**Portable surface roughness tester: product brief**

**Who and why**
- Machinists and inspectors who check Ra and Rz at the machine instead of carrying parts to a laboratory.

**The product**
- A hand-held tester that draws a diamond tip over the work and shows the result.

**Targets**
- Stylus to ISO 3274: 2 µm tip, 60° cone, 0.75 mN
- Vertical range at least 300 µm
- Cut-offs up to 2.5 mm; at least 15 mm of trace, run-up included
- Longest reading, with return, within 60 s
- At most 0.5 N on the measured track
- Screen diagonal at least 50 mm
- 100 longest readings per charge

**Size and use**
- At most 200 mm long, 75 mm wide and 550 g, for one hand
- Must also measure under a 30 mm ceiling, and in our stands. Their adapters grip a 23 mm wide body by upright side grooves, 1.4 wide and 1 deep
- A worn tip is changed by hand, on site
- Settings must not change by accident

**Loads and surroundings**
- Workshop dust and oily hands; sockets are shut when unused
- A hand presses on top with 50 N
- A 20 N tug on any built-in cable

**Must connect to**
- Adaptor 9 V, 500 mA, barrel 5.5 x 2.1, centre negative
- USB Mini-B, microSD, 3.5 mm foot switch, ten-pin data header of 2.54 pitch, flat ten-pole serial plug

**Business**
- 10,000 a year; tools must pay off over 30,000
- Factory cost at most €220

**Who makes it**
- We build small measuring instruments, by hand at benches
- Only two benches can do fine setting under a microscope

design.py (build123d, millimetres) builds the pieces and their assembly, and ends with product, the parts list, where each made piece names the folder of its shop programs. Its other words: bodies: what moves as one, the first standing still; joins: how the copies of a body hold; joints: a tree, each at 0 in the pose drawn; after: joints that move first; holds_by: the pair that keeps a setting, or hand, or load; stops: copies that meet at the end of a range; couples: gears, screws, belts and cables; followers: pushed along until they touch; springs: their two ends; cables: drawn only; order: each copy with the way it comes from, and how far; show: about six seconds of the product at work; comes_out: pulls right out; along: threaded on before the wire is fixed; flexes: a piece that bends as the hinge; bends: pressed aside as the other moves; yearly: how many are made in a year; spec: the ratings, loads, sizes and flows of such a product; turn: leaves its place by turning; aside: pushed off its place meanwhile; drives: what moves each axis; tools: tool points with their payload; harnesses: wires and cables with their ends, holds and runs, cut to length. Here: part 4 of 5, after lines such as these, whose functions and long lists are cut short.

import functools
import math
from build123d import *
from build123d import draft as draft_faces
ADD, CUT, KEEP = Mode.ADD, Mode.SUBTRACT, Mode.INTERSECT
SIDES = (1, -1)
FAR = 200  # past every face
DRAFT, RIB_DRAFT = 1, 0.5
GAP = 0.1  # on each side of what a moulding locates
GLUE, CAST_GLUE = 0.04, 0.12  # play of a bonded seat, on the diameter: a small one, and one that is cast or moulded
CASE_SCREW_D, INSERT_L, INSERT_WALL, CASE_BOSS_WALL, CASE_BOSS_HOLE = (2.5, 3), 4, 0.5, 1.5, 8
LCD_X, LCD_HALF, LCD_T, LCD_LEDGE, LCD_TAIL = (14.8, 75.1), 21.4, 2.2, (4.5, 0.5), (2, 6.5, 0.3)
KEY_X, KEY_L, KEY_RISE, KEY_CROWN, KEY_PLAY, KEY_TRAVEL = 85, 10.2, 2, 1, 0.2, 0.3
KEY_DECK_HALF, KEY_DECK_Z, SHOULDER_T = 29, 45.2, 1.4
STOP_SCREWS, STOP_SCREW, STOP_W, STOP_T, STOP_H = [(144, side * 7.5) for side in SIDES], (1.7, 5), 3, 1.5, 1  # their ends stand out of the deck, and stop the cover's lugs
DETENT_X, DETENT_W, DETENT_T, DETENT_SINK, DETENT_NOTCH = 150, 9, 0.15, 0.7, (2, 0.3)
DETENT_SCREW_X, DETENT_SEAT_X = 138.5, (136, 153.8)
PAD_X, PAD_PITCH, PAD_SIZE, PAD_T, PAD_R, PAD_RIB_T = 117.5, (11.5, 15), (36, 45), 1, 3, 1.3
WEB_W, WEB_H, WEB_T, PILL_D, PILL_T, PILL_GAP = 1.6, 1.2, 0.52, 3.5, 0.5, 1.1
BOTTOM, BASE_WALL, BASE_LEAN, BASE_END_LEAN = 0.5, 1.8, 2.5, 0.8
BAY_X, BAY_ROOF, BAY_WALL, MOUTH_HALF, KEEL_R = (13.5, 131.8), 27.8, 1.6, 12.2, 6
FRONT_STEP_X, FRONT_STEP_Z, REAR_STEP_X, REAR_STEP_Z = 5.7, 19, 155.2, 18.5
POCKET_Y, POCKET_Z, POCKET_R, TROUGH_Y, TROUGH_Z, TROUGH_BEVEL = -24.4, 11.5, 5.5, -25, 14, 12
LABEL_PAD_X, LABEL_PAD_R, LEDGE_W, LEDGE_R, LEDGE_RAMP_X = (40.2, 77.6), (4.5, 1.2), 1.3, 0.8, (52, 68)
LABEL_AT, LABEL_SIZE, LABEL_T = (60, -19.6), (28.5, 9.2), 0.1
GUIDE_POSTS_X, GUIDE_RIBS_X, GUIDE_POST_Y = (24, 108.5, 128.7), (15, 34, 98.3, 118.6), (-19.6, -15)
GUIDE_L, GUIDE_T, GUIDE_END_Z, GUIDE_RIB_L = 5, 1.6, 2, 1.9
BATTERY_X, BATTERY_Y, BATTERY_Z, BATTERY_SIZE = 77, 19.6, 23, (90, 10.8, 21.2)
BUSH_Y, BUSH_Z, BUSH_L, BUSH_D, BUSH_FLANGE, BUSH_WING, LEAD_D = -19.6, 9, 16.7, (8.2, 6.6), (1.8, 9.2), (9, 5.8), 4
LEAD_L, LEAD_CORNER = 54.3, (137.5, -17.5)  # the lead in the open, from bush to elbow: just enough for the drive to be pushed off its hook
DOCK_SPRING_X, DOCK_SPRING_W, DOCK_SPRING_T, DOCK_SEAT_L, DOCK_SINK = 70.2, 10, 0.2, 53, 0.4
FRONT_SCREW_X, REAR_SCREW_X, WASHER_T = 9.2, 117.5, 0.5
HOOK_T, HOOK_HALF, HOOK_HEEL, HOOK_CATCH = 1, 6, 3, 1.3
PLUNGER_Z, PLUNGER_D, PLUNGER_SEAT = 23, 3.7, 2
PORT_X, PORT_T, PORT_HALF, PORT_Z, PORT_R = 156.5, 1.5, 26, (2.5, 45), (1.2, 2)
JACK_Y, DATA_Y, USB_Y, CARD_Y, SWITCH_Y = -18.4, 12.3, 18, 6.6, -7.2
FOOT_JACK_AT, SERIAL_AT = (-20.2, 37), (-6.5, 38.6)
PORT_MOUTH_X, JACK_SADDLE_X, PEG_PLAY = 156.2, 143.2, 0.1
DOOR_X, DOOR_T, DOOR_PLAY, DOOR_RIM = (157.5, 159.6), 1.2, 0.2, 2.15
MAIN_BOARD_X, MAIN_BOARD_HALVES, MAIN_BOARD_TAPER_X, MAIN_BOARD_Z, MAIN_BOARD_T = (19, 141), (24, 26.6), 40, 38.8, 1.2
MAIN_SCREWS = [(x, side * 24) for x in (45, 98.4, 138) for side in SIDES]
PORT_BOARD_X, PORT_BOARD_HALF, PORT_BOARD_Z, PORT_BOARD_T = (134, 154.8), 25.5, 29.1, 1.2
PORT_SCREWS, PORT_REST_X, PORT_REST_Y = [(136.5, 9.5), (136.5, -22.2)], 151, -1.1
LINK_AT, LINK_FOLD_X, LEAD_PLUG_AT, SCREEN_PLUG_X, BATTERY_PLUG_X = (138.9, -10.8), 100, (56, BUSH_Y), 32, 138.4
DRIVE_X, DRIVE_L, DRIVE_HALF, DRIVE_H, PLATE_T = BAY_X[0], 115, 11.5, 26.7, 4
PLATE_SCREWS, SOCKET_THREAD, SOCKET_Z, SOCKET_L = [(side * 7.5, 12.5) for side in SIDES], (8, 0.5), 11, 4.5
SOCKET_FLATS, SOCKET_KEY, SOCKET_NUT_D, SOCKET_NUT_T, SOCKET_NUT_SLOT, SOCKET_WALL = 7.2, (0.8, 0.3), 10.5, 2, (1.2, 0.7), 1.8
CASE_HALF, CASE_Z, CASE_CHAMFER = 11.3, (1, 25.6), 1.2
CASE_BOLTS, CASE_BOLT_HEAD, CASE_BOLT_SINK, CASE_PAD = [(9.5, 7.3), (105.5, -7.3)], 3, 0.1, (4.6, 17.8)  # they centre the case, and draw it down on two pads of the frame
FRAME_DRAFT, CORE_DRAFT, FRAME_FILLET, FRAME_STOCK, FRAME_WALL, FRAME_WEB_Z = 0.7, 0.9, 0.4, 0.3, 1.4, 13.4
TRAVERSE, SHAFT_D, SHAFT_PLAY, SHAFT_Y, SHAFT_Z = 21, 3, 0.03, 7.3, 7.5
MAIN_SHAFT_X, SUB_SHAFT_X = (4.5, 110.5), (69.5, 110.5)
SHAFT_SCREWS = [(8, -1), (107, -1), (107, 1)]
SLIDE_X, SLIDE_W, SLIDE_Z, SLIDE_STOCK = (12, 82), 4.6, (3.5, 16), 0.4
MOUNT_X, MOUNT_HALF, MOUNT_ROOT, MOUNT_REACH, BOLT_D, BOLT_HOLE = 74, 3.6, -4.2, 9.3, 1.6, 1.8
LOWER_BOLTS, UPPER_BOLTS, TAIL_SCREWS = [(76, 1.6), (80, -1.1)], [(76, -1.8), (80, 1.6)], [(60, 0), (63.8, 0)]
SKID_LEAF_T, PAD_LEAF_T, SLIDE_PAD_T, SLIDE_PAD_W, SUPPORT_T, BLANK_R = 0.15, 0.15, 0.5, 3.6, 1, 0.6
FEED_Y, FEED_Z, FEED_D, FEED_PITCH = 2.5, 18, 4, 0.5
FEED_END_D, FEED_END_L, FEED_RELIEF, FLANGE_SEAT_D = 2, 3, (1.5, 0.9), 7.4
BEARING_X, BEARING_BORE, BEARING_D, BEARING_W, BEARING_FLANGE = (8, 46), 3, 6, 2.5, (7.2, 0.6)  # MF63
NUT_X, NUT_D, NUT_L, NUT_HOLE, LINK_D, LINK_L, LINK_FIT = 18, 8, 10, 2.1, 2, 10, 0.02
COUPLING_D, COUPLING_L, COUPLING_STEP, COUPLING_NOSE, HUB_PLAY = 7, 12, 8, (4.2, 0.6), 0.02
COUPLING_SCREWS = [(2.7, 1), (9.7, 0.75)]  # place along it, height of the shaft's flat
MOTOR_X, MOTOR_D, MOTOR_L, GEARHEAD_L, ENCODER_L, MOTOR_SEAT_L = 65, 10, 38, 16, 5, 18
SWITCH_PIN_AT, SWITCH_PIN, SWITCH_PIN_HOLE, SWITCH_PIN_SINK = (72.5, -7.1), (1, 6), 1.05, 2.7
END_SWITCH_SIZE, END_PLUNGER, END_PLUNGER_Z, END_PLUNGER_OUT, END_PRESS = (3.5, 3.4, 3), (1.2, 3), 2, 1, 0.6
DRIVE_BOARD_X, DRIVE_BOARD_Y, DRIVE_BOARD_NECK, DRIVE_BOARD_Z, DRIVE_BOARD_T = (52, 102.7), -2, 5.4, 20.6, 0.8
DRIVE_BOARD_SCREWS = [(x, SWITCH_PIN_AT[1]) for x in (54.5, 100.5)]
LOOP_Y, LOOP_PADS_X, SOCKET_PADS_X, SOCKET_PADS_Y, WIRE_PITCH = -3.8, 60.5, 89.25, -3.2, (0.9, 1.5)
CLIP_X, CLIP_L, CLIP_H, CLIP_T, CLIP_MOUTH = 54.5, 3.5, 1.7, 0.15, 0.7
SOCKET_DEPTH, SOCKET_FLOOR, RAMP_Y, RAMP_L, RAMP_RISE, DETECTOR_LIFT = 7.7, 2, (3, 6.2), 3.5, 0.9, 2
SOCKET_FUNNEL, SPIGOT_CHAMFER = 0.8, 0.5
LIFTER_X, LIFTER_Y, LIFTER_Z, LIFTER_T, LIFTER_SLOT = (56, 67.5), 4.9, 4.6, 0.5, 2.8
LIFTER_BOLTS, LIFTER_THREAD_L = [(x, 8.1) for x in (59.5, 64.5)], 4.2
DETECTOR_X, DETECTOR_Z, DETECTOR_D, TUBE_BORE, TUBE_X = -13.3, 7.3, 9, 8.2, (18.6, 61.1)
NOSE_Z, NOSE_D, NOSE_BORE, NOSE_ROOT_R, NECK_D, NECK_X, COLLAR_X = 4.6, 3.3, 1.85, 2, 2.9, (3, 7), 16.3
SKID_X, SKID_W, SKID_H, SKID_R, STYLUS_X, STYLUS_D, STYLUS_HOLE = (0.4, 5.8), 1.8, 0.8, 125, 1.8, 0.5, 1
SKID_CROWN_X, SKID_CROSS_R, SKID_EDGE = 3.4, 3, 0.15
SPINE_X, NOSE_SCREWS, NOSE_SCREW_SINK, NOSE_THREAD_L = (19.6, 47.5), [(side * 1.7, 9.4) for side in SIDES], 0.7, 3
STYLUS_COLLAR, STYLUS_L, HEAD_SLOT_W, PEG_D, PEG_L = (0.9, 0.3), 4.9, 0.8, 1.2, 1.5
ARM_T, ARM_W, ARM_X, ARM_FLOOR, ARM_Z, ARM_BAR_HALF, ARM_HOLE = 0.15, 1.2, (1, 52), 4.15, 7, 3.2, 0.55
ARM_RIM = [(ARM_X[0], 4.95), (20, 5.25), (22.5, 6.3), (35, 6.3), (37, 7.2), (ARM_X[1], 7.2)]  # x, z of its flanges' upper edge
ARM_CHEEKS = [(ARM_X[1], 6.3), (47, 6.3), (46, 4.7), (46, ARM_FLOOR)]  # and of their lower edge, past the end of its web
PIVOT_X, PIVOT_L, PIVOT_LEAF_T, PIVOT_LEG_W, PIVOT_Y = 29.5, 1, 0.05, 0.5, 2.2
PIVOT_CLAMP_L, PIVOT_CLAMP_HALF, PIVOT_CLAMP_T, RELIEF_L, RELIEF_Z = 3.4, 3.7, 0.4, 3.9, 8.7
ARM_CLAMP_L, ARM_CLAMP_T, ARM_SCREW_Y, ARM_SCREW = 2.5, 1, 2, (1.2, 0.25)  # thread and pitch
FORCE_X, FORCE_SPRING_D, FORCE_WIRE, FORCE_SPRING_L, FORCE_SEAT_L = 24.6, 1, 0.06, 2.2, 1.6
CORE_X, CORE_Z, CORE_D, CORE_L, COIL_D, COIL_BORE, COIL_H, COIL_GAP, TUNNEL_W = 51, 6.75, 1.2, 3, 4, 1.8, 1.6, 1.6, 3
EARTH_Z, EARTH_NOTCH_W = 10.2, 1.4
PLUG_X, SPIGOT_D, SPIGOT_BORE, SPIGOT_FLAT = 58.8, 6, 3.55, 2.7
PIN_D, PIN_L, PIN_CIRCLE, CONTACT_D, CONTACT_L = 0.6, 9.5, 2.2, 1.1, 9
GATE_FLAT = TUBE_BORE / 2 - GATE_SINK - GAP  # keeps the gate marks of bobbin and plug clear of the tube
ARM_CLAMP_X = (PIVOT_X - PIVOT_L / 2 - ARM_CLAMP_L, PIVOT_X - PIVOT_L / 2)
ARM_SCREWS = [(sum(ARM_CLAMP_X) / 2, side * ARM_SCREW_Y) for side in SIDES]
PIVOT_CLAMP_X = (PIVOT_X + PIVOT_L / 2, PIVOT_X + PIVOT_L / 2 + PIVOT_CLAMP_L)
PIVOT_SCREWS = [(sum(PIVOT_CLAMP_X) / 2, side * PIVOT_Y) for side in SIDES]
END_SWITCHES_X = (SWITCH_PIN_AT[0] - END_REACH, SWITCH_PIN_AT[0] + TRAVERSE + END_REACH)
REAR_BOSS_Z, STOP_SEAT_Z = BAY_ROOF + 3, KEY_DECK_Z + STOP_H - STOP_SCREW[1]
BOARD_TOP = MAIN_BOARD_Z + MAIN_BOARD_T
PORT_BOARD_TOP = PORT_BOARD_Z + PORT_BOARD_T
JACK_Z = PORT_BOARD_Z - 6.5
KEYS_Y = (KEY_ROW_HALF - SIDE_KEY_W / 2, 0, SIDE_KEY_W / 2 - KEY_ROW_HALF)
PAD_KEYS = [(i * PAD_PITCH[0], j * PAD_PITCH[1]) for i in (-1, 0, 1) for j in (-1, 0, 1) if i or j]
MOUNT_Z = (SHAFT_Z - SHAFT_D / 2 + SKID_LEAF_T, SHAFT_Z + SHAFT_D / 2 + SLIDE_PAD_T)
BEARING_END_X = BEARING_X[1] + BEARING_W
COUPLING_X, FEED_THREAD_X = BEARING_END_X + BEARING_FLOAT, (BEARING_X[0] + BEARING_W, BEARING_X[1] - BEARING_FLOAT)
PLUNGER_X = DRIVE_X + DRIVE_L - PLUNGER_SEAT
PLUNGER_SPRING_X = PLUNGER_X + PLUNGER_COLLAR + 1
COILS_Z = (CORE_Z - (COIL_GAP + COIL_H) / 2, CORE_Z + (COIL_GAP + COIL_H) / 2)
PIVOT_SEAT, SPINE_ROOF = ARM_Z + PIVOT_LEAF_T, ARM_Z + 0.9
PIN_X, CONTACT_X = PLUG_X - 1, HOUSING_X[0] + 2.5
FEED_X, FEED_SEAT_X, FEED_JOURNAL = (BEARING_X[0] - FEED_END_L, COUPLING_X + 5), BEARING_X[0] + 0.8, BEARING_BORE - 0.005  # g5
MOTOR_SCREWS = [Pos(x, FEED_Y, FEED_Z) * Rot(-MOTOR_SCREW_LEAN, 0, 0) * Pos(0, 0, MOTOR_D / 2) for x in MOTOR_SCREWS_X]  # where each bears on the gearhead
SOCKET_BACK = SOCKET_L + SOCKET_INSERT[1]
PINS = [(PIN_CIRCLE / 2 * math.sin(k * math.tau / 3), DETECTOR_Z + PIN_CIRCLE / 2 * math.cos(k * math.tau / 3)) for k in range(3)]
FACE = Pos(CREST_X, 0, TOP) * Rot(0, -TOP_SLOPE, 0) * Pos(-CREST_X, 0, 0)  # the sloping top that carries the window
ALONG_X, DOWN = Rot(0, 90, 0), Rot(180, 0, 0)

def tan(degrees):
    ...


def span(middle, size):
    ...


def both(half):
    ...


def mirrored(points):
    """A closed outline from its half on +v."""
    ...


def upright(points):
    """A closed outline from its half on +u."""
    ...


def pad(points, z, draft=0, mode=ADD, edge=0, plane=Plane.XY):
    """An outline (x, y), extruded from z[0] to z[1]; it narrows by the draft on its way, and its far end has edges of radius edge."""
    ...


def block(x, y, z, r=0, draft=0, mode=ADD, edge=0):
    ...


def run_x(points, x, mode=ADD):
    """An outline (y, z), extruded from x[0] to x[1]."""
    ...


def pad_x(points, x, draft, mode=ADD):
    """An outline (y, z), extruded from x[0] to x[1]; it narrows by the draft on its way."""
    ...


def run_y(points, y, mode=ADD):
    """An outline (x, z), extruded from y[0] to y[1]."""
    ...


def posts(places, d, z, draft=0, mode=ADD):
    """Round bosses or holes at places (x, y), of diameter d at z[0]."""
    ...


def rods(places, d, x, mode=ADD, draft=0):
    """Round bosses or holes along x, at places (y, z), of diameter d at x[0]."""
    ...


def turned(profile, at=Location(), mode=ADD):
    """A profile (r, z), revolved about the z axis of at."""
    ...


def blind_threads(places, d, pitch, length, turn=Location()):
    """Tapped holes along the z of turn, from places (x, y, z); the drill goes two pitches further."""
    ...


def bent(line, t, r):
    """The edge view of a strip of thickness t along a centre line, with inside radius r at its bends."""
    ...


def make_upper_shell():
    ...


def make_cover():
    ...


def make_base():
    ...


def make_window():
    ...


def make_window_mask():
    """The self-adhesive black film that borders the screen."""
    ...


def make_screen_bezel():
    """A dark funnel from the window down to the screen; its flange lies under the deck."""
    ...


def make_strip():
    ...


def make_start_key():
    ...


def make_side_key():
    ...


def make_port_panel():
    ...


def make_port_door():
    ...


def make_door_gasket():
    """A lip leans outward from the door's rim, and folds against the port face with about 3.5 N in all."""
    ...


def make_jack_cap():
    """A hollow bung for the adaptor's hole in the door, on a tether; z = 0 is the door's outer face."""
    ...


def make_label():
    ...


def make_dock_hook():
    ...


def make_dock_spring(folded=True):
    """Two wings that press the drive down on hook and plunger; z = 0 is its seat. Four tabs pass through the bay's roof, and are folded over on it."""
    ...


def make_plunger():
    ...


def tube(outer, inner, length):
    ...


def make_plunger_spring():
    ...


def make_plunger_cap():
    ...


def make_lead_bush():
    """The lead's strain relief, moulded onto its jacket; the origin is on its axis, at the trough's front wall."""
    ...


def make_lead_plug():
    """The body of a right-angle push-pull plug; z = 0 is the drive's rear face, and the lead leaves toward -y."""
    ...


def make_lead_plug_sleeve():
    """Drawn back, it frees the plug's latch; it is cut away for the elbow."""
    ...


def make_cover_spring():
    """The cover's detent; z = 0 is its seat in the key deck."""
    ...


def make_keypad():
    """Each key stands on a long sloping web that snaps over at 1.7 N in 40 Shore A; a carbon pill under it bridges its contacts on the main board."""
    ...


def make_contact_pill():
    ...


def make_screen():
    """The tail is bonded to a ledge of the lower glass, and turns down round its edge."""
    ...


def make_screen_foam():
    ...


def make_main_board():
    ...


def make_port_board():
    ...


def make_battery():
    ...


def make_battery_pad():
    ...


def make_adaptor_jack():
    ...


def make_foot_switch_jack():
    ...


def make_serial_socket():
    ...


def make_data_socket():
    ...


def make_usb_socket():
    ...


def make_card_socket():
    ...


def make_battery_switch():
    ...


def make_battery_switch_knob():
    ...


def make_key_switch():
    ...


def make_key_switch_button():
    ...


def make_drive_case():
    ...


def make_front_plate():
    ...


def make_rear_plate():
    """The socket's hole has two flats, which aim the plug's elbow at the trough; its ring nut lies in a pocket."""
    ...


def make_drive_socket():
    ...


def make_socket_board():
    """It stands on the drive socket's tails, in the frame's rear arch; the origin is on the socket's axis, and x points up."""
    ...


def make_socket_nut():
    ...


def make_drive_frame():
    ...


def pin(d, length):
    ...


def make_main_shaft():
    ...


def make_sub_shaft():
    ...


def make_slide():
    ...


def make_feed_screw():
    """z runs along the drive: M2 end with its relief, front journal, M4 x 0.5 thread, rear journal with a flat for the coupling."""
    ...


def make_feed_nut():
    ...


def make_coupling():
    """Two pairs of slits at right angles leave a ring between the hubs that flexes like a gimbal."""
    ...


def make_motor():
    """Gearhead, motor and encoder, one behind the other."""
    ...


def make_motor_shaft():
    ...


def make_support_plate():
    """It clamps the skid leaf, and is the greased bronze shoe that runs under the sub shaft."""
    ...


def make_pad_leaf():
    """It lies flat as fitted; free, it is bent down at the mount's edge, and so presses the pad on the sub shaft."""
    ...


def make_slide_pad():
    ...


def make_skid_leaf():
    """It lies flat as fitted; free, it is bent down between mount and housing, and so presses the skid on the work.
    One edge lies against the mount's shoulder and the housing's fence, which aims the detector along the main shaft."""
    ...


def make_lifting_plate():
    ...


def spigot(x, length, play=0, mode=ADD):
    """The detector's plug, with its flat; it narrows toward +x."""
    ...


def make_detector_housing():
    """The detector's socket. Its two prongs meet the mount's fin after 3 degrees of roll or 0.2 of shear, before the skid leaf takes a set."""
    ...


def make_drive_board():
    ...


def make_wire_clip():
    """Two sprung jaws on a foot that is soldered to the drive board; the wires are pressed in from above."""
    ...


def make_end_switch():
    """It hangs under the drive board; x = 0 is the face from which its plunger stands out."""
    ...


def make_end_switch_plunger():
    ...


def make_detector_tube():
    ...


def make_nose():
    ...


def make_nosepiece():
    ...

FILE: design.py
def make_skid():
    """Crowned along and across, with its lowest point behind the stylus; every edge of its sole is broken."""
    bore = STYLUS_HOLE / 2
    with BuildPart() as skid:
        block(SKID_X, span(0, SKID_W), (-1, SKID_H), r=0.3)
        with Locations(Pos(SKID_CROWN_X, 0, SKID_R) * Rot(90, 0, 0)):
            Torus(SKID_R - SKID_CROSS_R, SKID_CROSS_R, mode=KEEP)
        fillet([e for e in skid.edges() if e.bounding_box().max.Z < SKID_H / 2 and e.bounding_box().size.Y + abs(e.center().Y) > GAP], SKID_EDGE)
        turned([(0, 0), (bore + SKID_EDGE, 0), (bore, SKID_EDGE), (bore, SKID_H), (0, SKID_H)], Pos(STYLUS_X, 0, 0), CUT)
    return skid.part


def make_stylus():
    """Its collar seats under the arm, which sets the tip's height and stands the shank square."""
    r, seat, top, (collar_d, collar_t) = STYLUS_D / 2, ARM_FLOOR, STYLUS_L, STYLUS_COLLAR
    with BuildPart() as stylus:  # 60 degree cone, ISO 3274
        turned([(0, 0), (r, r / tan(30)), (r, seat - collar_t), (collar_d / 2, seat - collar_t), (collar_d / 2, seat), (r, seat), (r, top - 0.1), (r - 0.1, top), (0, top)])
    return stylus.part


def make_stylus_arm():
    """A thin channel, deepest behind the pivot: with the tip on the work it first resonates near 1 kHz, and the roughness band ends at 0.3 kHz.
    Two ears carry the pivot leaf, a tab the force spring, and two cheeks the core."""
    wall, floor, top = (ARM_W - ARM_T) / 2, ARM_FLOOR + ARM_T / 2, ARM_Z - ARM_T / 2
    with BuildPart() as arm:
        run_x(bent([(-wall, DETECTOR_D), (-wall, floor), (wall, floor), (wall, DETECTOR_D)], ARM_T, ARM_T), ARM_X)
        run_y([(ARM_X[0], ARM_FLOOR), *ARM_RIM, *ARM_CHEEKS], both(ARM_W), KEEP)
        for side in SIDES:
            run_x(bent([(side * wall, NOSE_Z), (side * wall, top), (side * ARM_BAR_HALF, top)], ARM_T, ARM_T), ARM_CLAMP_X)
        run_x(bent([(wall, NOSE_Z), (wall, top), (-ARM_W / 2, top)], ARM_T, ARM_T), span(FORCE_X, FORCE_SEAT_L))
        posts([(STYLUS_X, 0)], ARM_HOLE, (0, NOSE_Z), mode=CUT)
        posts(ARM_SCREWS, ARM_SCREW[0] + GAP, (0, ARM_Z), mode=CUT)
    return arm.part


def make_pivot_leaf():
    """Two cross bars, one clamped on the arm and one on the frame, and two short legs that flex between them; the wider holes give room to centre the arm."""
    (front, rear), (inner, outer), z = span(PIVOT_X, PIVOT_L + 4 * GAP), span(PIVOT_Y, PIVOT_LEG_W), (0, PIVOT_LEAF_T)  # the legs run on into both clamps
    edge = [(ARM_CLAMP_X[0], ARM_BAR_HALF), (front, ARM_BAR_HALF), (front, outer), (rear, outer), (rear, PIVOT_CLAMP_HALF), (PIVOT_CLAMP_X[1], PIVOT_CLAMP_HALF)]
    with BuildPart() as leaf:
        pad(mirrored([(x, y, 0.15) for x, y in edge]), z)
        block((front, rear), both(inner), z, r=0.15, mode=CUT)
        posts(PIVOT_SCREWS, BOLT_HOLE, z, mode=CUT)
        posts(ARM_SCREWS, ARM_SCREW[0] + GAP, z, mode=CUT)
    return leaf.part


def make_pivot_clamp():
    """It spans both pivot screws, so that neither head turns on the leaf; its front edge lies flush with the frame's lugs."""
    with BuildPart() as bar:
        block(PIVOT_CLAMP_X, both(PIVOT_CLAMP_HALF), (0, PIVOT_CLAMP_T), r=0.4)
        posts(PIVOT_SCREWS, BOLT_D + GAP, (0, PIVOT_CLAMP_T), mode=CUT)
    return bar.part


def make_arm_clamp(tapped=True):
    """The nut plate that clamps the pivot leaf on the arm's ears, flush with their rear edge; the screws' heads lie under the ears."""
    with BuildPart() as plate:
        block(ARM_CLAMP_X, both(ARM_BAR_HALF), (0, ARM_CLAMP_T), r=0.4)
        if tapped:
            posts(ARM_SCREWS, ARM_SCREW[0], (0, ARM_CLAMP_T), mode=CUT)
    return plate.part


def spine_casting(stock=0):
    """The upper half of a round bar, with a lug for each ear of the pivot leaf."""
    lugs = span(PIVOT_SCREWS[0][0], PIVOT_CLAMP_L + 2 * FRAME_STOCK)
    with BuildPart() as spine:
        block(SPINE_X, both(5), (SPINE_ROOF, 12), draft=RIB_DRAFT)
        for side in SIDES:
            block(lugs, (side * 0.9, side * 5), (SPINE_ROOF, PIVOT_SEAT - stock), draft=3)
        rods([(0, DETECTOR_Z)], TUBE_BORE - CAST_GLUE, SPINE_X, KEEP)
    return spine.part


def make_detector_frame():
    with BuildPart() as frame:
        add(spine_casting())
        # A slot gives the arm's clamp room, and the lugs a square edge for the leaf's root
        block((PIVOT_CLAMP_X[0] - RELIEF_L, PIVOT_CLAMP_X[0]), both(TUBE_BORE), (0, RELIEF_Z), mode=CUT)
        posts([*PIVOT_SCREWS, (FORCE_X, 0)], BOLT_D, (0, 12), mode=CUT)
        blind_threads([(SPINE_X[0], y, z) for y, z in NOSE_SCREWS], BOLT_D, 0.35, NOSE_THREAD_L, ALONG_X)
        rods(NOSE_SCREWS, PEG_D, (SPINE_X[1], SPINE_X[1] - PEG_L - 0.5), CUT)  # for the bobbin's pegs
    return frame.part


def make_bobbin():
    """A coil sits in a pocket above and below the arm's tunnel; two legs reach to the plug, and leave a bay for the coils' leads.
    Two pegs locate it on the frame, and the frame's earth wire passes a notch between them."""
    front, web, core = SPINE_X[1], span(CORE_Z, COIL_GAP), [(CORE_X, 0)]
    with BuildPart() as bobbin:
        rods([(0, DETECTOR_Z)], TUBE_BORE - CAST_GLUE, (front, PLUG_X))
        for z, face in zip((2, 12), web):
            posts(core, COIL_D + CAST_GLUE, (face, z), -0.5, CUT)
            pad(mirrored([(CORE_X, 1.2), (CORE_X + 3.4, 1.2), (CORE_X + 3.4, 2.5, 0.6), (PLUG_X + 1, 2.5)]), (DETECTOR_Z, z), -DRAFT, CUT)
        posts(core, TUNNEL_W, web, mode=CUT)
        rods(NOSE_SCREWS, PEG_D - HUB_PLAY, (front, front - PEG_L))
        block((front, CORE_X), span(0, EARTH_NOTCH_W), (EARTH_Z - EARTH_NOTCH_W / 2, 12), mode=CUT)
        block(both(FAR), (GATE_FLAT, FAR), both(FAR), mode=CUT)
        pad_x(upright([(TUNNEL_W / 2, z) for z in web]), (front, CORE_X), RIB_DRAFT, CUT)
    return bobbin.part


def make_coil():
    return tube(COIL_D, COIL_BORE, COIL_H)


def make_force_spring():
    return tube(FORCE_SPRING_D, FORCE_SPRING_D - 2 * FORCE_WIRE, FORCE_SPRING_L)


def make_core():
    """Its two flats are bonded between the arm's cheeks."""
    with BuildPart() as core:
        add(pin(CORE_D, CORE_L))
        block(both(CORE_D), span(0, ARM_W - 2 * ARM_T - GLUE), (0, CORE_L), mode=KEEP)
    return core.part


def make_detector_plug():
    axis, end = [(0, DETECTOR_Z)], TUBE_X[1] + SOCKET_DEPTH - 0.2
    with BuildPart() as plug:
        spigot(TUBE_X[1], end - TUBE_X[1])
        chamfer(plug.faces().sort_by(Axis.X)[-1].edges(), SPIGOT_CHAMFER)
        rods(axis, TUBE_BORE - CAST_GLUE, (PLUG_X, TUBE_X[1]))
        block(both(FAR), (GATE_FLAT, FAR), both(FAR), mode=CUT)
        rods(axis, SPIGOT_BORE, (TUBE_X[1], end), CUT, -0.5)
        rods(PINS, PIN_D, (PLUG_X, end), CUT)
    return plug.part


# ---------------------------------------------------------------- standard parts


def cross_recess(top, size, depth):
    wing = upright([(size / 5, top - depth), (size / 2, top)])
    run_x(wing, span(0, size / 4), CUT)
    run_y(wing, span(0, size / 4), CUT)
    turned([(0, top - depth), (size / 10, top - depth), (size / 4, top), (0, top)], mode=CUT)


def hex_socket(key_size):
    with BuildSketch(mode=Mode.PRIVATE) as socket:
        RegularPolygon(key_size / 2, 6, major_radius=False)
    extrude(socket.sketch, -0.8, mode=CUT)


def pan_screw(d, length, head_d, head_h, point=0.2):
    with BuildPart() as screw:
        turned([(0, -length), (max(d / 2 - point, 0.2), -length), (d / 2, point - length), (d / 2, 0), (head_d / 2, 0), (head_d / 2, head_h, 0.55 * head_h), (0, head_h)])
        cross_recess(head_h, 0.55 * head_d, 0.6 * head_h)
    return screw.part


def countersunk_screw(d, length, head_d, key_size=0):
    with BuildPart() as screw:
        turned([(0, -length), (d / 2 - 0.2, -length), (d / 2, 0.2 - length), (d / 2, (d - head_d) / 2), (head_d / 2, 0), (0, 0)])
        if key_size:
            hex_socket(key_size)
        else:
            cross_recess(0, 0.5 * head_d, 0.4 * d)
    return screw.part


def set_screw(d, length):
    with BuildPart() as screw:
        turned([(0, -length), (d / 2 - 0.2, -length), (d / 2, 0.2 - length), (d / 2, 0), (0, 0)])
        hex_socket(0.45 * d)
    return screw.part


def insert(d):
    with BuildPart() as sleeve:
        turned([(d / 2, 0), (d / 2 + INSERT_WALL, 0), (d / 2 + INSERT_WALL, -INSERT_L), (d / 2, -INSERT_L)])
    return sleeve.part


def make_bearing_outer_ring():
    bore, r, (flange, t) = 2.4, BEARING_D / 2, BEARING_FLANGE
    with BuildPart() as ring:
        turned([(bore, 0), (flange / 2, 0), (flange / 2, t), (r, t), (r, BEARING_W), (bore, BEARING_W)])
    return ring.part


def make_bearing_nut():
    with BuildPart() as nut:
        with BuildSketch():
            RegularPolygon(2, 6, major_radius=False)
            Circle(1, mode=CUT)
        extrude(amount=1.6)
    return nut.part


if __name__ == "__main__":
    drive, detector = Pos(DRIVE_X, 0, 0), Pos(DETECTOR_X, 0, 0)
    feed = drive * Pos(0, FEED_Y, FEED_Z) * ALONG_X
    rear_face = drive * Pos(DRIVE_L, 0, SOCKET_Z) * ALONG_X
    out_end, park_end = [drive * Pos(x, SWITCH_PIN_AT[1], DRIVE_BOARD_Z) * Rot(0, 0, turn) for x, turn in zip(END_SWITCHES_X, (0, 180))]
    to_front, to_left = Rot(0, -90, 0), Rot(-90, 0, 0)
    support_z = MOUNT_Z[0] - SKID_LEAF_T - SUPPORT_T

    side_key, key_switch, key_button = make_side_key(), make_key_switch(), make_key_switch_button()
    end_switch, end_plunger, coil = make_end_switch(), make_end_switch_plunger(), make_coil()
    inner_ring, outer_ring = tube(4.7, BEARING_BORE, BEARING_W), make_bearing_outer_ring()
    board_screw, tail_screw, plate_screw = pan_screw(1.7, 5, 3.2, 1.4, 1.3), pan_screw(1.7, 4, 3.2, 1.4, 1.3), countersunk_screw(2, 8, 4.48, 1.3)
    short_bolt, long_bolt, stop_screw = pan_screw(1.6, 3, 3.2, 1.3), pan_screw(1.6, 4, 3.2, 1.3), pan_screw(*STOP_SCREW, 3.2, 1.4, 0.1)
    pivot_screw, nose_screw, arm_screw = pan_screw(1.6, 3, 2.4, 0.5), pan_screw(1.6, 5, 2.4, 0.5), pan_screw(1.2, 1.5, 1.8, 0.5, 0.1)
    shaft_screw, hub_screw, case_bolt = set_screw(2, 3), set_screw(2, 2.5), countersunk_screw(BOLT_D, 4, CASE_BOLT_HEAD)
    contact_pin, contact, pill = pin(PIN_D, PIN_L), tube(CONTACT_D, PIN_D - 0.002, CONTACT_L), make_contact_pill()

    assembly = Compound(children=[
        Location() * make_base(),  # Base-1
        Location() * make_upper_shell(),  # Upper shell-1
        Location() * make_cover(),  # Cover-1
        FACE * make_window_mask(),  # Window mask-1
        FACE * make_window(),  # Window-1
        Location() * make_screen_bezel(),  # Screen bezel-1
        FACE * make_strip(),  # Strip-1
        Pos(KEY_X, KEYS_Y[0], 0) * side_key,  # Side key-1
        Pos(KEY_X, KEYS_Y[1], 0) * make_start_key(),  # Start key-1
        Pos(KEY_X, KEYS_Y[2], 0) * Rot(0, 0, 180) * side_key,  # Side key-2
        Location() * make_port_panel(),  # Port panel-1
        Location() * make_port_door(),  # Port door-1
        Location() * make_door_gasket(),  # Door gasket-1
        Pos(DOOR_X[1], JACK_Y, JACK_Z) * ALONG_X * make_jack_cap(),  # Jack cap-1
        Pos(*LABEL_AT, BOTTOM + LABEL_T) * make_label(),  # Label-1
        Pos(FRONT_SCREW_X, 0, FRONT_STEP_Z - HOOK_T) * make_dock_hook(),  # Dock hook-1
        Pos(FRONT_SCREW_X, 0, FRONT_STEP_Z - HOOK_T - WASHER_T) * tube(6, 2.7, WASHER_T),  # Hook washer-1
        Pos(FRONT_SCREW_X, 0, FRONT_STEP_Z - HOOK_T - WASHER_T) * DOWN * pan_screw(2.5, 8, 5, 2.1),  # Front case screw-1
        Pos(FRONT_SCREW_X, 0, FRONT_STEP_Z + BAY_WALL) * DOWN * insert(2.5),  # Front insert-1
        Pos(REAR_SCREW_X, 0, BAY_ROOF + 0.2) * DOWN * countersunk_screw(3, 8, 6),  # Rear case screw-1
        Pos(REAR_SCREW_X, 0, REAR_BOSS_Z) * DOWN * insert(3),  # Rear insert-1
        Pos(DOCK_SPRING_X, 0, BAY_ROOF + DOCK_SINK) * make_dock_spring(),  # Dock spring-1
        Pos(PLUNGER_X, 0, PLUNGER_Z) * ALONG_X * make_plunger(),  # Plunger-1
        Pos(PLUNGER_SPRING_X, 0, PLUNGER_Z) * ALONG_X * make_plunger_spring(),  # Plunger spring-1
        Pos(0, 0, PLUNGER_Z) * make_plunger_cap(),  # Plunger cap-1
        Pos(LABEL_PAD_X[1], BUSH_Y, BUSH_Z) * make_lead_bush(),  # Lead bush-1
        rear_face * make_lead_plug(),  # Lead plug-1
        rear_face * make_lead_plug_sleeve(),  # Lead plug sleeve-1
        Pos(0, 0, KEY_DECK_Z - DETENT_SINK) * make_cover_spring(),  # Cover spring-1
        Pos(DETENT_SCREW_X, 0, KEY_DECK_Z - DETENT_SINK + DETENT_T) * tail_screw,  # Detent screw-1
        *[Pos(x, y, STOP_SEAT_Z) * DOWN * stop_screw for x, y in STOP_SCREWS],  # Stop screw
        Pos(PAD_X, 0, BOARD_TOP) * make_keypad(),  # Keypad-1
        *[Pos(PAD_X + x, y, BOARD_TOP + PILL_GAP) * pill for x, y in PAD_KEYS],  # Contact pill
        Pos(0, 0, BOARD_TOP) * make_screen(),  # Screen-1
        Pos(0, 0, BOARD_TOP + LCD_T) * make_screen_foam(),  # Screen foam-1
        Pos(0, 0, MAIN_BOARD_Z) * make_main_board(),  # Main board-1
        *[Pos(KEY_X, y, BOARD_TOP) * key_switch for y in KEYS_Y],  # Key switch
        *[Pos(KEY_X, y, BOARD_TOP) * key_button for y in KEYS_Y],  # Key switch button
        *[Pos(x, y, MAIN_BOARD_Z) * DOWN * board_screw for x, y in MAIN_SCREWS],  # Board screw
        Pos(0, 0, PORT_BOARD_Z) * make_port_board(),  # Port board-1
        *[Pos(x, y, PORT_BOARD_TOP) * board_screw for x, y in PORT_SCREWS],  # Board screw
        Pos(PORT_MOUTH_X, FOOT_JACK_AT[0], PORT_BOARD_TOP) * make_foot_switch_jack(),  # Foot switch jack-1
        Pos(PORT_MOUTH_X, SERIAL_AT[0], PORT_BOARD_TOP) * make_serial_socket(),  # Serial socket-1
        Pos(PORT_MOUTH_X, DATA_Y, PORT_BOARD_TOP) * make_data_socket(),  # Data socket-1
        Pos(PORT_MOUTH_X, JACK_Y, PORT_BOARD_Z) * DOWN * make_adaptor_jack(),  # Adaptor jack-1
        Pos(PORT_MOUTH_X, USB_Y, PORT_BOARD_Z) * DOWN * make_usb_socket(),  # USB socket-1
        Pos(PORT_MOUTH_X, CARD_Y, PORT_BOARD_Z) * DOWN * make_card_socket(),  # Card socket-1
        Pos(PORT_BOARD_X[1], SWITCH_Y, PORT_BOARD_Z) * DOWN * make_battery_switch(),  # Battery switch-1
        Pos(PORT_BOARD_X[1], SWITCH_Y, PORT_BOARD_Z) * DOWN * make_battery_switch_knob(),  # Battery switch knob-1
        Pos(BATTERY_X, BATTERY_Y, BATTERY_Z) * make_battery(),  # Battery-1
        Pos(BATTERY_X, BATTERY_Y, MAIN_BOARD_Z) * DOWN * make_battery_pad(),  # Battery pad-1
        drive * make_drive_frame(),  # Drive frame-1
        drive * make_drive_case(),  # Drive case-1
        *[drive * Pos(x, y, CASE_Z[1] - CASE_BOLT_SINK) * case_bolt for x, y in CASE_BOLTS],  # Case bolt
        drive * make_front_plate(),  # Front plate-1
        drive * Pos(DRIVE_L, 0, 0) * Rot(0, 0, 180) * make_rear_plate(),  # Rear plate-1

        *[drive * Pos(0.11, y, z) * to_front * plate_screw for y, z in PLATE_SCREWS],  # Plate screw
        *[drive * Pos(DRIVE_L - 0.11, y, z) * ALONG_X * plate_screw for y, z in PLATE_SCREWS],  # Plate screw
        rear_face * make_drive_socket(),  # Drive socket-1
        rear_face * Pos(0, 0, -SOCKET_WALL) * DOWN * make_socket_nut(),  # Socket nut-1
        drive * Pos(DRIVE_L - SOCKET_BACK, 0, SOCKET_Z) * to_front * make_socket_board(),  # Socket board-1
        drive * Pos(MAIN_SHAFT_X[0], -SHAFT_Y, SHAFT_Z) * ALONG_X * make_main_shaft(),  # Main shaft-1
        drive * Pos(SUB_SHAFT_X[0], SHAFT_Y, SHAFT_Z) * ALONG_X * make_sub_shaft(),  # Sub shaft-1
        *[drive * Pos(x, side * SHAFT_Y, SHAFT_Z - SHAFT_D / 2 - 2.98) * DOWN * shaft_screw for x, side in SHAFT_SCREWS],  # Shaft screw
        *[feed * place * outer_ring for place in (Pos(0, 0, BEARING_X[0]), Pos(0, 0, BEARING_END_X) * DOWN)],  # Bearing outer ring
        *[feed * Pos(0, 0, x) * inner_ring for x in BEARING_X],  # Bearing inner ring
        feed * make_feed_screw(),  # Feed screw-1
        feed * Pos(0, 0, BEARING_X[0] - 1.6) * make_bearing_nut(),  # Bearing nut-1
        feed * Pos(0, 0, COUPLING_X) * make_coupling(),  # Coupling-1
        *[drive * Pos(COUPLING_X + x, FEED_Y, FEED_Z + flat + 2.5) * hub_screw for x, flat in COUPLING_SCREWS],  # Hub screw
        feed * Pos(0, 0, MOTOR_X) * make_motor(),  # Gear motor-1
        feed * Pos(0, 0, MOTOR_X) * make_motor_shaft(),  # Gear motor shaft-1
        *[drive * place * Pos(0, 0, 3) * shaft_screw for place in MOTOR_SCREWS],  # Motor screw
        drive * make_slide(),  # Slide-1
        feed * Pos(0, 0, NUT_X) * make_feed_nut(),  # Feed nut-1
        drive * Pos(NUT_X, -SHAFT_Y - SLIDE_W / 2 - 0.1, FEED_Z) * to_left * pin(LINK_D, LINK_L),  # Link rod-1
        drive * Pos(*SWITCH_PIN_AT, SLIDE_Z[1] - SWITCH_PIN_SINK) * pin(*SWITCH_PIN),  # Switch pin-1
        drive * Pos(0, 0, support_z) * make_support_plate(),  # Support plate-1
        drive * Pos(0, 0, MOUNT_Z[1]) * make_pad_leaf(),  # Pad leaf-1
        drive * Pos(0, 0, MOUNT_Z[1] - SLIDE_PAD_T) * make_slide_pad(),  # Slide pad-1
        drive * Pos(0, 0, MOUNT_Z[0] - SKID_LEAF_T) * make_skid_leaf(),  # Skid leaf-1
        drive * make_detector_housing(),  # Detector housing-1
        *[drive * Pos(CONTACT_X, y, z) * ALONG_X * contact for y, z in PINS],  # Socket contact
        drive * Pos(0, 0, LIFTER_Z - LIFTER_T) * make_lifting_plate(),  # Lifting plate-1
        drive * Pos(0, 0, DRIVE_BOARD_Z) * make_drive_board(),  # Drive board-1
        drive * Pos(CLIP_X, LOOP_Y, DRIVE_BOARD_Z + DRIVE_BOARD_T) * make_wire_clip(),  # Wire clip-1
        *[place * end_switch for place in (out_end, park_end)],  # End switch
        *[place * end_plunger for place in (out_end * Pos(-END_PRESS, 0, 0), park_end)],  # End switch plunger
        *[drive * Pos(x, y, support_z) * DOWN * long_bolt for x, y in LOWER_BOLTS],  # Long bolt
        *[drive * Pos(x, y, LIFTER_Z - LIFTER_T) * DOWN * long_bolt for x, y in LIFTER_BOLTS],  # Long bolt
        *[drive * Pos(x, y, MOUNT_Z[1] + PAD_LEAF_T) * short_bolt for x, y in UPPER_BOLTS],  # Short bolt
        *[drive * Pos(x, y, DRIVE_BOARD_Z) * DOWN * short_bolt for x, y in DRIVE_BOARD_SCREWS],  # Short bolt
        *[drive * Pos(x, y, MOUNT_Z[0] - SKID_LEAF_T) * DOWN * tail_screw for x, y in TAIL_SCREWS],  # Tail screw
        detector * make_detector_frame(),  # Detector frame-1
        detector * Pos(TUBE_X[0], 0, DETECTOR_Z) * ALONG_X * make_detector_tube(),  # Detector tube-1
        detector * make_nose(),  # Nose-1
        *[detector * Pos(COLLAR_X + NOSE_SCREW_SINK, y, z) * to_front * nose_screw for y, z in NOSE_SCREWS],  # Nose screw
        detector * make_nosepiece(),  # Nosepiece-1
        detector * make_skid(),  # Skid-1
        detector * Pos(STYLUS_X, 0, 0) * make_stylus(),  # Stylus-1
        detector * make_stylus_arm(),  # Stylus arm-1
        detector * Pos(0, 0, ARM_Z) * make_pivot_leaf(),  # Pivot leaf-1
        detector * Pos(0, 0, PIVOT_SEAT) * make_arm_clamp(),  # Arm clamp-1
        *[detector * Pos(x, y, ARM_Z - ARM_T) * DOWN * arm_screw for x, y in ARM_SCREWS],  # Arm screw
        detector * Pos(0, 0, ARM_Z - PIVOT_CLAMP_T) * make_pivot_clamp(),  # Pivot clamp-1
        *[detector * Pos(x, y, ARM_Z - PIVOT_CLAMP_T) * DOWN * pivot_screw for x, y in PIVOT_SCREWS],  # Pivot screw
        detector * Pos(FORCE_X, 0, ARM_Z) * make_force_spring(),  # Force spring-1
        detector * Pos(FORCE_X, 0, ARM_Z + FORCE_SPRING_L + 2) * set_screw(1.6, 2),  # Force screw-1
        detector * Pos(CORE_X, 0, CORE_Z - CORE_L / 2) * make_core(),  # Core-1
        detector * make_bobbin(),  # Bobbin-1
        *[detector * Pos(CORE_X, 0, z - COIL_H / 2) * coil for z in COILS_Z],  # Coil
        detector * make_detector_plug(),  # Detector plug-1
        *[detector * Pos(PIN_X, y, z) * ALONG_X * contact_pin for y, z in PINS],  # Contact pin
    ])


def made(name, material, finish, **more):
    return {name: {"folder": name.lower().replace(" ", "_"), "material": material, "finish": finish, **more}}


def bought(name, sold_as, finish=None, **more):
    return {name: {"bought": sold_as, **({"finish": finish} if finish else {}), **more}}


def copies(name, first, last):
    return [f"{name}-{k}" for k in range(first, last + 1)]


def thread(male, d, pitch, start, end):
    return {"male": male, "d": d, "pitch": pitch, "from": start, "to": end}


def shank(d, pitch, start, end):
    return thread(True, d, pitch, [0, 0, start], [0, 0, end])


def joined(host, guests, how):
    return [[guest, host, how] for guest in guests]


def wire(net, start, end, size):
    """A wire in the colour of the drive lead's core of that net."""
    _, colour, amps = LEAD_PINS[net]
    return [net, start, end, f"{size} {colour}", amps]


def lead_cores(nets):
    return [[net, str(k), str(k), colour, amps] for net, (k, colour, amps) in LEAD_PINS.items() if net in nets]


def in_drive(x, y, z):
    return [DRIVE_X + x, y, z]


def put(names, way, travel):
    return {"put": [names] if isinstance(names, str) else names, "from": way, "travel": travel}


LIGHT, DARK, BLACK, STEEL = "#d9d7d6 plastic", "#333233 plastic", "#141416 plastic", "stainless steel"
SPRING_STRIP = "stainless spring steel 301"
BEARING = "flanged ball bearing MF63ZZ, 3 x 6 x 2.5"
GEAR_MOTOR = "coreless DC gear motor 10 mm, 4.5 V 0.4 W, planetary 64:1, 120 rpm, 15 mNm, suppressed, with Hall encoder of 12 pulses a motor turn"
PUSH_PULL = "right-angle push-pull plug, 10-pole, keyed, 30 V 1 A"
END_SWITCH = "side-push detector switch SMD, normally open, closes after 0.2 of its 1 mm travel, 0.3 N, 5 V 10 mA"
TACT_SWITCH, SLIDE_SWITCH = "tact switch 6 x 6 x 3.1 SMD, 1.6 N, 12 V 50 mA", "slide switch SPDT right-angle SMD, 12 V 0.5 A"
ABOVE, BELOW, FRONT, REAR, LEFT, RIGHT = [0, 0, 1], [0, 0, -1], [-1, 0, 0], [1, 0, 0], [0, 1, 0], [0, -1, 0]
KEYS = {"page key": "Side key-1", "start key": "Start key-1", "power key": "Side key-2"}
END_SWITCHES = ("out switch", "park switch")
DOOR_HEEL = [DOOR_X[1], 0, PORT_Z[0] + DOOR_PLAY]
PORTS_ABOVE = ["Foot switch jack-1", "Serial socket-1", "Data socket-1"]
PORTS_BELOW = ["Adaptor jack-1", "USB socket-1", "Card socket-1"]
LEAD_CORES = [("MOT_A", "red", 0.1), ("MOT_B", "black", 0.1), ("PULSE", "violet", 0.001), ("+3V3", "orange", 0.006), ("ENDS", "blue", 0.001), ("GND", "grey", 0.006),
              ("COIL_A", "yellow", 0.005), ("COIL_MID", "white", 0.01), ("COIL_B", "green", 0.005), ("SCREEN", "brown", 0.001)]
LEAD_PINS = {net: (k, colour, amps) for k, (net, colour, amps) in enumerate(LEAD_CORES, 1)}
COIL_NETS, MOTOR_NETS = ["COIL_A", "COIL_MID", "COIL_B"], ["MOT_A", "MOT_B", "PULSE", "+3V3", "GND"]
SCREENED_NETS = [*COIL_NETS, "SCREEN"]
DRIVE_BOARD_NETS, CONTACT_TAIL = [*COIL_NETS, "+3V3", "ENDS", "GND"], DRIVE_X + CONTACT_X + CONTACT_L
BATTERY_CORES = [("BAT", "red", 0.35), ("NTC", "white", 0.001), ("GND", "black", 0.35)]
SCREEN_CORES = ["GND", "LCD_DC", "LCD_CS", "LCD_SCK", "LCD_SDA", "LCD_RESET", "+3V3", "+3V3", "GND", "LAMP_A", "LAMP_K", "GND"]
LINK_CORES = ["GND", "NTC", "VBUS_SENSE", "USB_DP", "USB_DM", "GND", "SPC_DATA", "SPC_CLOCK", "SPC_READY", "SPC_REQUEST", "SD_OUT", "SD_CLOCK", "+3V3", "SD_IN", "SD_SELECT", "GND",
              "VBAT", "VBAT", "TXD", "RXD", "FOOT", "+9V", "+9V", "GND"]
SUPPLY_AMPS = {"+9V": 0.25, "VBAT": 0.18, "GND": 0.15, "+3V3": 0.05, "LAMP_A": 0.06, "LAMP_K": 0.06}  # in each core of the flat cables
LINK_WAY = [[LINK_FOLD_X, LINK_AT[1], z] for z in (PORT_BOARD_TOP + 1, MAIN_BOARD_Z - 1)]
LEAD_WEDGED = [(x, GUIDE_POST_Y[0] - LEAD_D / 2) for x in GUIDE_POSTS_X[1:]] + [(GUIDE_RIBS_X[-1], TROUGH_Y + GUIDE_RIB_L + LEAD_D / 2)]
LEAD_WAY = [[x, y, BUSH_Z] for x, y in sorted(LEAD_WEDGED) + [LEAD_CORNER]]  # pressed in outside each post and inside the rib between them
MOTOR_LEAD_WAY = [in_drive(*point) for point in ((106, 3.3, 12), (104.8, 3, 6))]
SERVICE_LOOP = [in_drive(*point) for point in ((105, -3.5, 19.6), (105, -3.5, 6.6), (107.7, 0.6, 6.6))]

product = {
    "name": "Portable surface roughness tester",
    "yearly": 10000,
    "pieces": {
        **made("Base", "PC-ABS", DARK),
        **made("Upper shell", "PC-ABS", LIGHT),
        **made("Cover", "PC-ABS", LIGHT),
        **made("Window mask", "PET", "#050505 plastic"),
        **made("Window", "acrylic", "clear"),
        **made("Screen bezel", "ABS", BLACK),
        **made("Strip", "ABS", "#e8703f plastic"),
        **made("Side key", "ABS", "#6c6c76 plastic"),
        **made("Start key", "ABS", "#36333a plastic"),
        **made("Port panel", "PC-ABS", DARK),
        **made("Port door", "ABS", "#66696b plastic"),
        **made("Door gasket", "TPE", "black rubber"),
        **made("Jack cap", "rubber EPDM", "black rubber"),
        **made("Label", "PET", "#e6e4da plastic"),
        **made("Dock hook", "stainless steel 304", STEEL),
        **bought("Hook washer", "ISO7089 M2.5"),
        **bought("Front case screw", "ISO7045 M2.5x8"),
        **bought("Front insert", "INSERT M2.5x4"),
        **bought("Rear case screw", "countersunk cross-recess screw M3x8, ISO 7046", "zinc steel", material="steel", grams=0.5, threads=[shank(3, 0.5, -1.5, -8)]),
        **bought("Rear insert", "INSERT M3x4"),
        **made("Dock spring", SPRING_STRIP, STEEL, flexible=True, set=True),
        **made("Plunger", "cold-heading steel C10C", "blackened steel"),
        **made("Plunger spring", "stainless steel 304", STEEL),
        **made("Plunger cap", "PC-ABS", DARK),
        **made("Lead bush", "TPU", "black rubber"),
        **bought("Lead plug", PUSH_PULL, "#6f6e70 plastic", grams=10),
        **bought("Lead plug sleeve", PUSH_PULL, "nickel", material="brass", grams=2.3),
        **made("Cover spring", SPRING_STRIP, STEEL, flexible=True),
        **made("Keypad", "silicone", "#55585e plastic"),  # its eight keys flex on their webs, and have no joints
        **bought("Contact pill", "conductive carbon contact pill 3.5 x 0.5, for silicone keypads", "black rubber", grams=0.006),
        **bought("Screen", "2.4 inch colour TFT module 320 x 240, 3.3 V 0.25 W, with backlight and mounting tape", "#bcd6d2 plastic", material="glass", grams=14),
        **made("Screen foam", "foam", "black foam"),
        **made("Main board", "FR4", "#1d6b3a plastic"),
        **bought("Key switch", TACT_SWITCH, STEEL, grams=0.2),
        **bought("Key switch button", TACT_SWITCH, BLACK, grams=0.02),
        **bought("Board screw", "TAPPING 1.7x5"),
        **bought("Detent screw", "TAPPING 1.7x4"),
        **bought("Stop screw", "thread-forming pan screw for plastics 1.7x5, blunt end", "zinc steel", material="steel", grams=0.13, threads=[shank(STOP_SCREW[0], -0.64, 0, -STOP_SCREW[1])]),
        **made("Port board", "FR4", "#1d6b3a plastic"),
        **bought("Foot switch jack", "3.5 mm phone jack, right-angle, 12 V 0.5 A", BLACK, grams=1.5),
        **bought("Serial socket", "flat 10-pole serial socket, raised, 30 V 0.5 A", "nickel", grams=1.8),
        **bought("Data socket", "box header 2 x 5, 2.54 pitch, right-angle SMD, with two pegs and two solder anchors, 1 A", BLACK, grams=1.8),
        **bought("Adaptor jack", "DC barrel jack 5.5 x 2.1, right-angle SMD with two pegs, as Wuerth 694106106102, 24 V 2.5 A", BLACK, grams=1.6),
        **bought("USB socket", "USB Mini-B socket, right-angle SMD with two pegs, as Wuerth 65100516121, 5 V 1 A", "nickel", grams=0.7),
        **bought("Card socket", "microSD push-push socket, 3.3 V", STEEL, grams=0.5),
        **bought("Battery switch", SLIDE_SWITCH, BLACK, grams=0.3),
        **bought("Battery switch knob", SLIDE_SWITCH, BLACK, grams=0.02),
        **bought("Battery", "Ni-MH pack 4 x AAA, 4.8 V 750 mAh, with thermistor, resettable fuse and lead", "#2f7d4f plastic", grams=54),
        **made("Battery pad", "foam", "black foam"),
        **made("Drive frame", "zinc", "zinc"),
        **made("Drive case", "aluminium 6063-T6", "#3c3a40 paint"),
        **bought("Case bolt", "countersunk cross-recess screw M1.6x4, ISO 7046", "blackened steel", material="steel", grams=0.07, threads=[shank(BOLT_D, 0.35, -0.7, -4)]),
        **made("Front plate", "zinc", "nickel"),
        **made("Rear plate", "zinc", "nickel"),
        **bought("Plate screw", "ISO10642 M2x8"),
        **bought("Drive socket", "push-pull panel socket, 10-pole, keyed, with two flats and board tails, 30 V 1 A", "nickel", material="brass", grams=1.4, threads=[shank(*SOCKET_THREAD, 0, -SOCKET_L)]),
        **bought("Socket nut", "slotted ring nut M8 x 0.5, 10.5 x 2", "nickel", material="brass", grams=0.6, threads=[thread(False, *SOCKET_THREAD, [0, 0, 0], [0, 0, SOCKET_NUT_T])]),
        **made("Socket board", "FR4", "#1d6b3a plastic"),
        **made("Main shaft", "stainless steel 420", STEEL),
        **made("Sub shaft", "stainless steel 420", STEEL),
        **bought("Shaft screw", "ISO4026 M2x3"),
        **bought("Bearing outer ring", BEARING, "steel", material="steel", grams=0.22),
        **bought("Bearing inner ring", BEARING, "steel", material="steel", grams=0.12),
        **made("Feed screw", "stainless steel 303", STEEL, threads=[shank(FEED_D, FEED_PITCH, *FEED_THREAD_X), shank(FEED_END_D, 0.4, FEED_X[0], BEARING_X[0])]),
        **bought("Bearing nut", "ISO4032 M2"),
        **made("Coupling", "aluminium 7075-T6", "aluminium"),
        **bought("Hub screw", "ISO4026 M2x2.5"),
        **bought("Gear motor", GEAR_MOTOR, STEEL, grams=15),
        **bought("Gear motor shaft", GEAR_MOTOR, STEEL, grams=0.3),
        **bought("Motor screw", "ISO4026 M2x3"),
        **made("Slide", "phosphor bronze", "bronze"),
        **made("Feed nut", "brass C360", "brass", threads=[thread(False, FEED_D, FEED_PITCH, [0, 0, -NUT_L / 2], [0, 0, NUT_L / 2])]),
        **bought("Link rod", "ISO2338 2x10"),
        **bought("Switch pin", "ISO2338 1x6"),
        **made("Support plate", "phosphor bronze", "bronze"),
        **made("Pad leaf", SPRING_STRIP, STEEL, flexible=True),
        **made("Slide pad", "PTFE slideway liner", "white plastic"),
        **made("Skid leaf", SPRING_STRIP, STEEL, flexible=True),
        **made("Detector housing", "PBT-GF30", BLACK),
        **bought("Socket contact", "turned socket contact for 0.6 pin, gold-plated, 1 A", "gold", material="brass", grams=0.05),
        **made("Lifting plate", "stainless steel 304", STEEL),
        **made("Drive board", "FR4", "#1d6b3a plastic"),
        **bought("Wire clip", "surface-mount cable clip for 1.0 to 1.3 mm, tinned", "nickel", material="phosphor bronze", grams=0.02),
        **bought("End switch", END_SWITCH, BLACK, grams=0.06),
        **bought("End switch plunger", END_SWITCH, "white plastic", grams=0.005),
        **bought("Long bolt", "ISO7045 M1.6x4"),
        **bought("Short bolt", "ISO7045 M1.6x3"),
        **bought("Tail screw", "TAPPING 1.7x4"),
        **made("Detector frame", "aluminium A380", "aluminium"),
        **made("Detector tube", "stainless steel 304", STEEL),
        **made("Nose", "stainless steel 316", STEEL),
        **bought("Nose screw", "precision pan screw M1.6x5, head 2.4 x 0.5", STEEL, material="steel", grams=0.09, threads=[shank(1.6, 0.35, 0, -5)]),
        **made("Nosepiece", "stainless steel 316", "chrome"),
        **made("Skid", "crystal sapphire", "#b9b4bd plastic"),
        **bought("Stylus", "diamond stylus, 60 degree cone, 2 um tip, 0.5 shank with collar", STEEL, material="steel", grams=0.007),
        **made("Stylus arm", "aluminium 5052-H32", "aluminium"),
        **made("Pivot leaf", "beryllium copper", "copper", flexible=True),
        **made("Arm clamp", "aluminium 5052-H32", "aluminium"),
        **bought("Arm screw", "precision pan screw M1.2x1.5, head 1.8 x 0.5", STEEL, material="steel", grams=0.02, threads=[shank(*ARM_SCREW, 0, -1.5)]),
        **made("Pivot clamp", SPRING_STRIP, STEEL),
        **bought("Pivot screw", "precision pan screw M1.6x3, head 2.4 x 0.5", STEEL, material="steel", grams=0.06, threads=[shank(1.6, 0.35, 0, -3)]),
        **made("Force spring", "stainless steel 304", STEEL),
        **bought("Force screw", "ISO4026 M1.6x2"),
        **made("Core", "ceramic ferrite MnZn", "#2b2b2d plastic"),
        **made("Bobbin", "PBT-GF30", BLACK),
        **made("Coil", "copper winding", "copper"),
        **made("Detector plug", "PBT-GF30", BLACK),
        **bought("Contact pin", "turned contact pin 0.6 x 9.5, gold-plated, 1 A", "gold", material="brass", grams=0.02),
    },
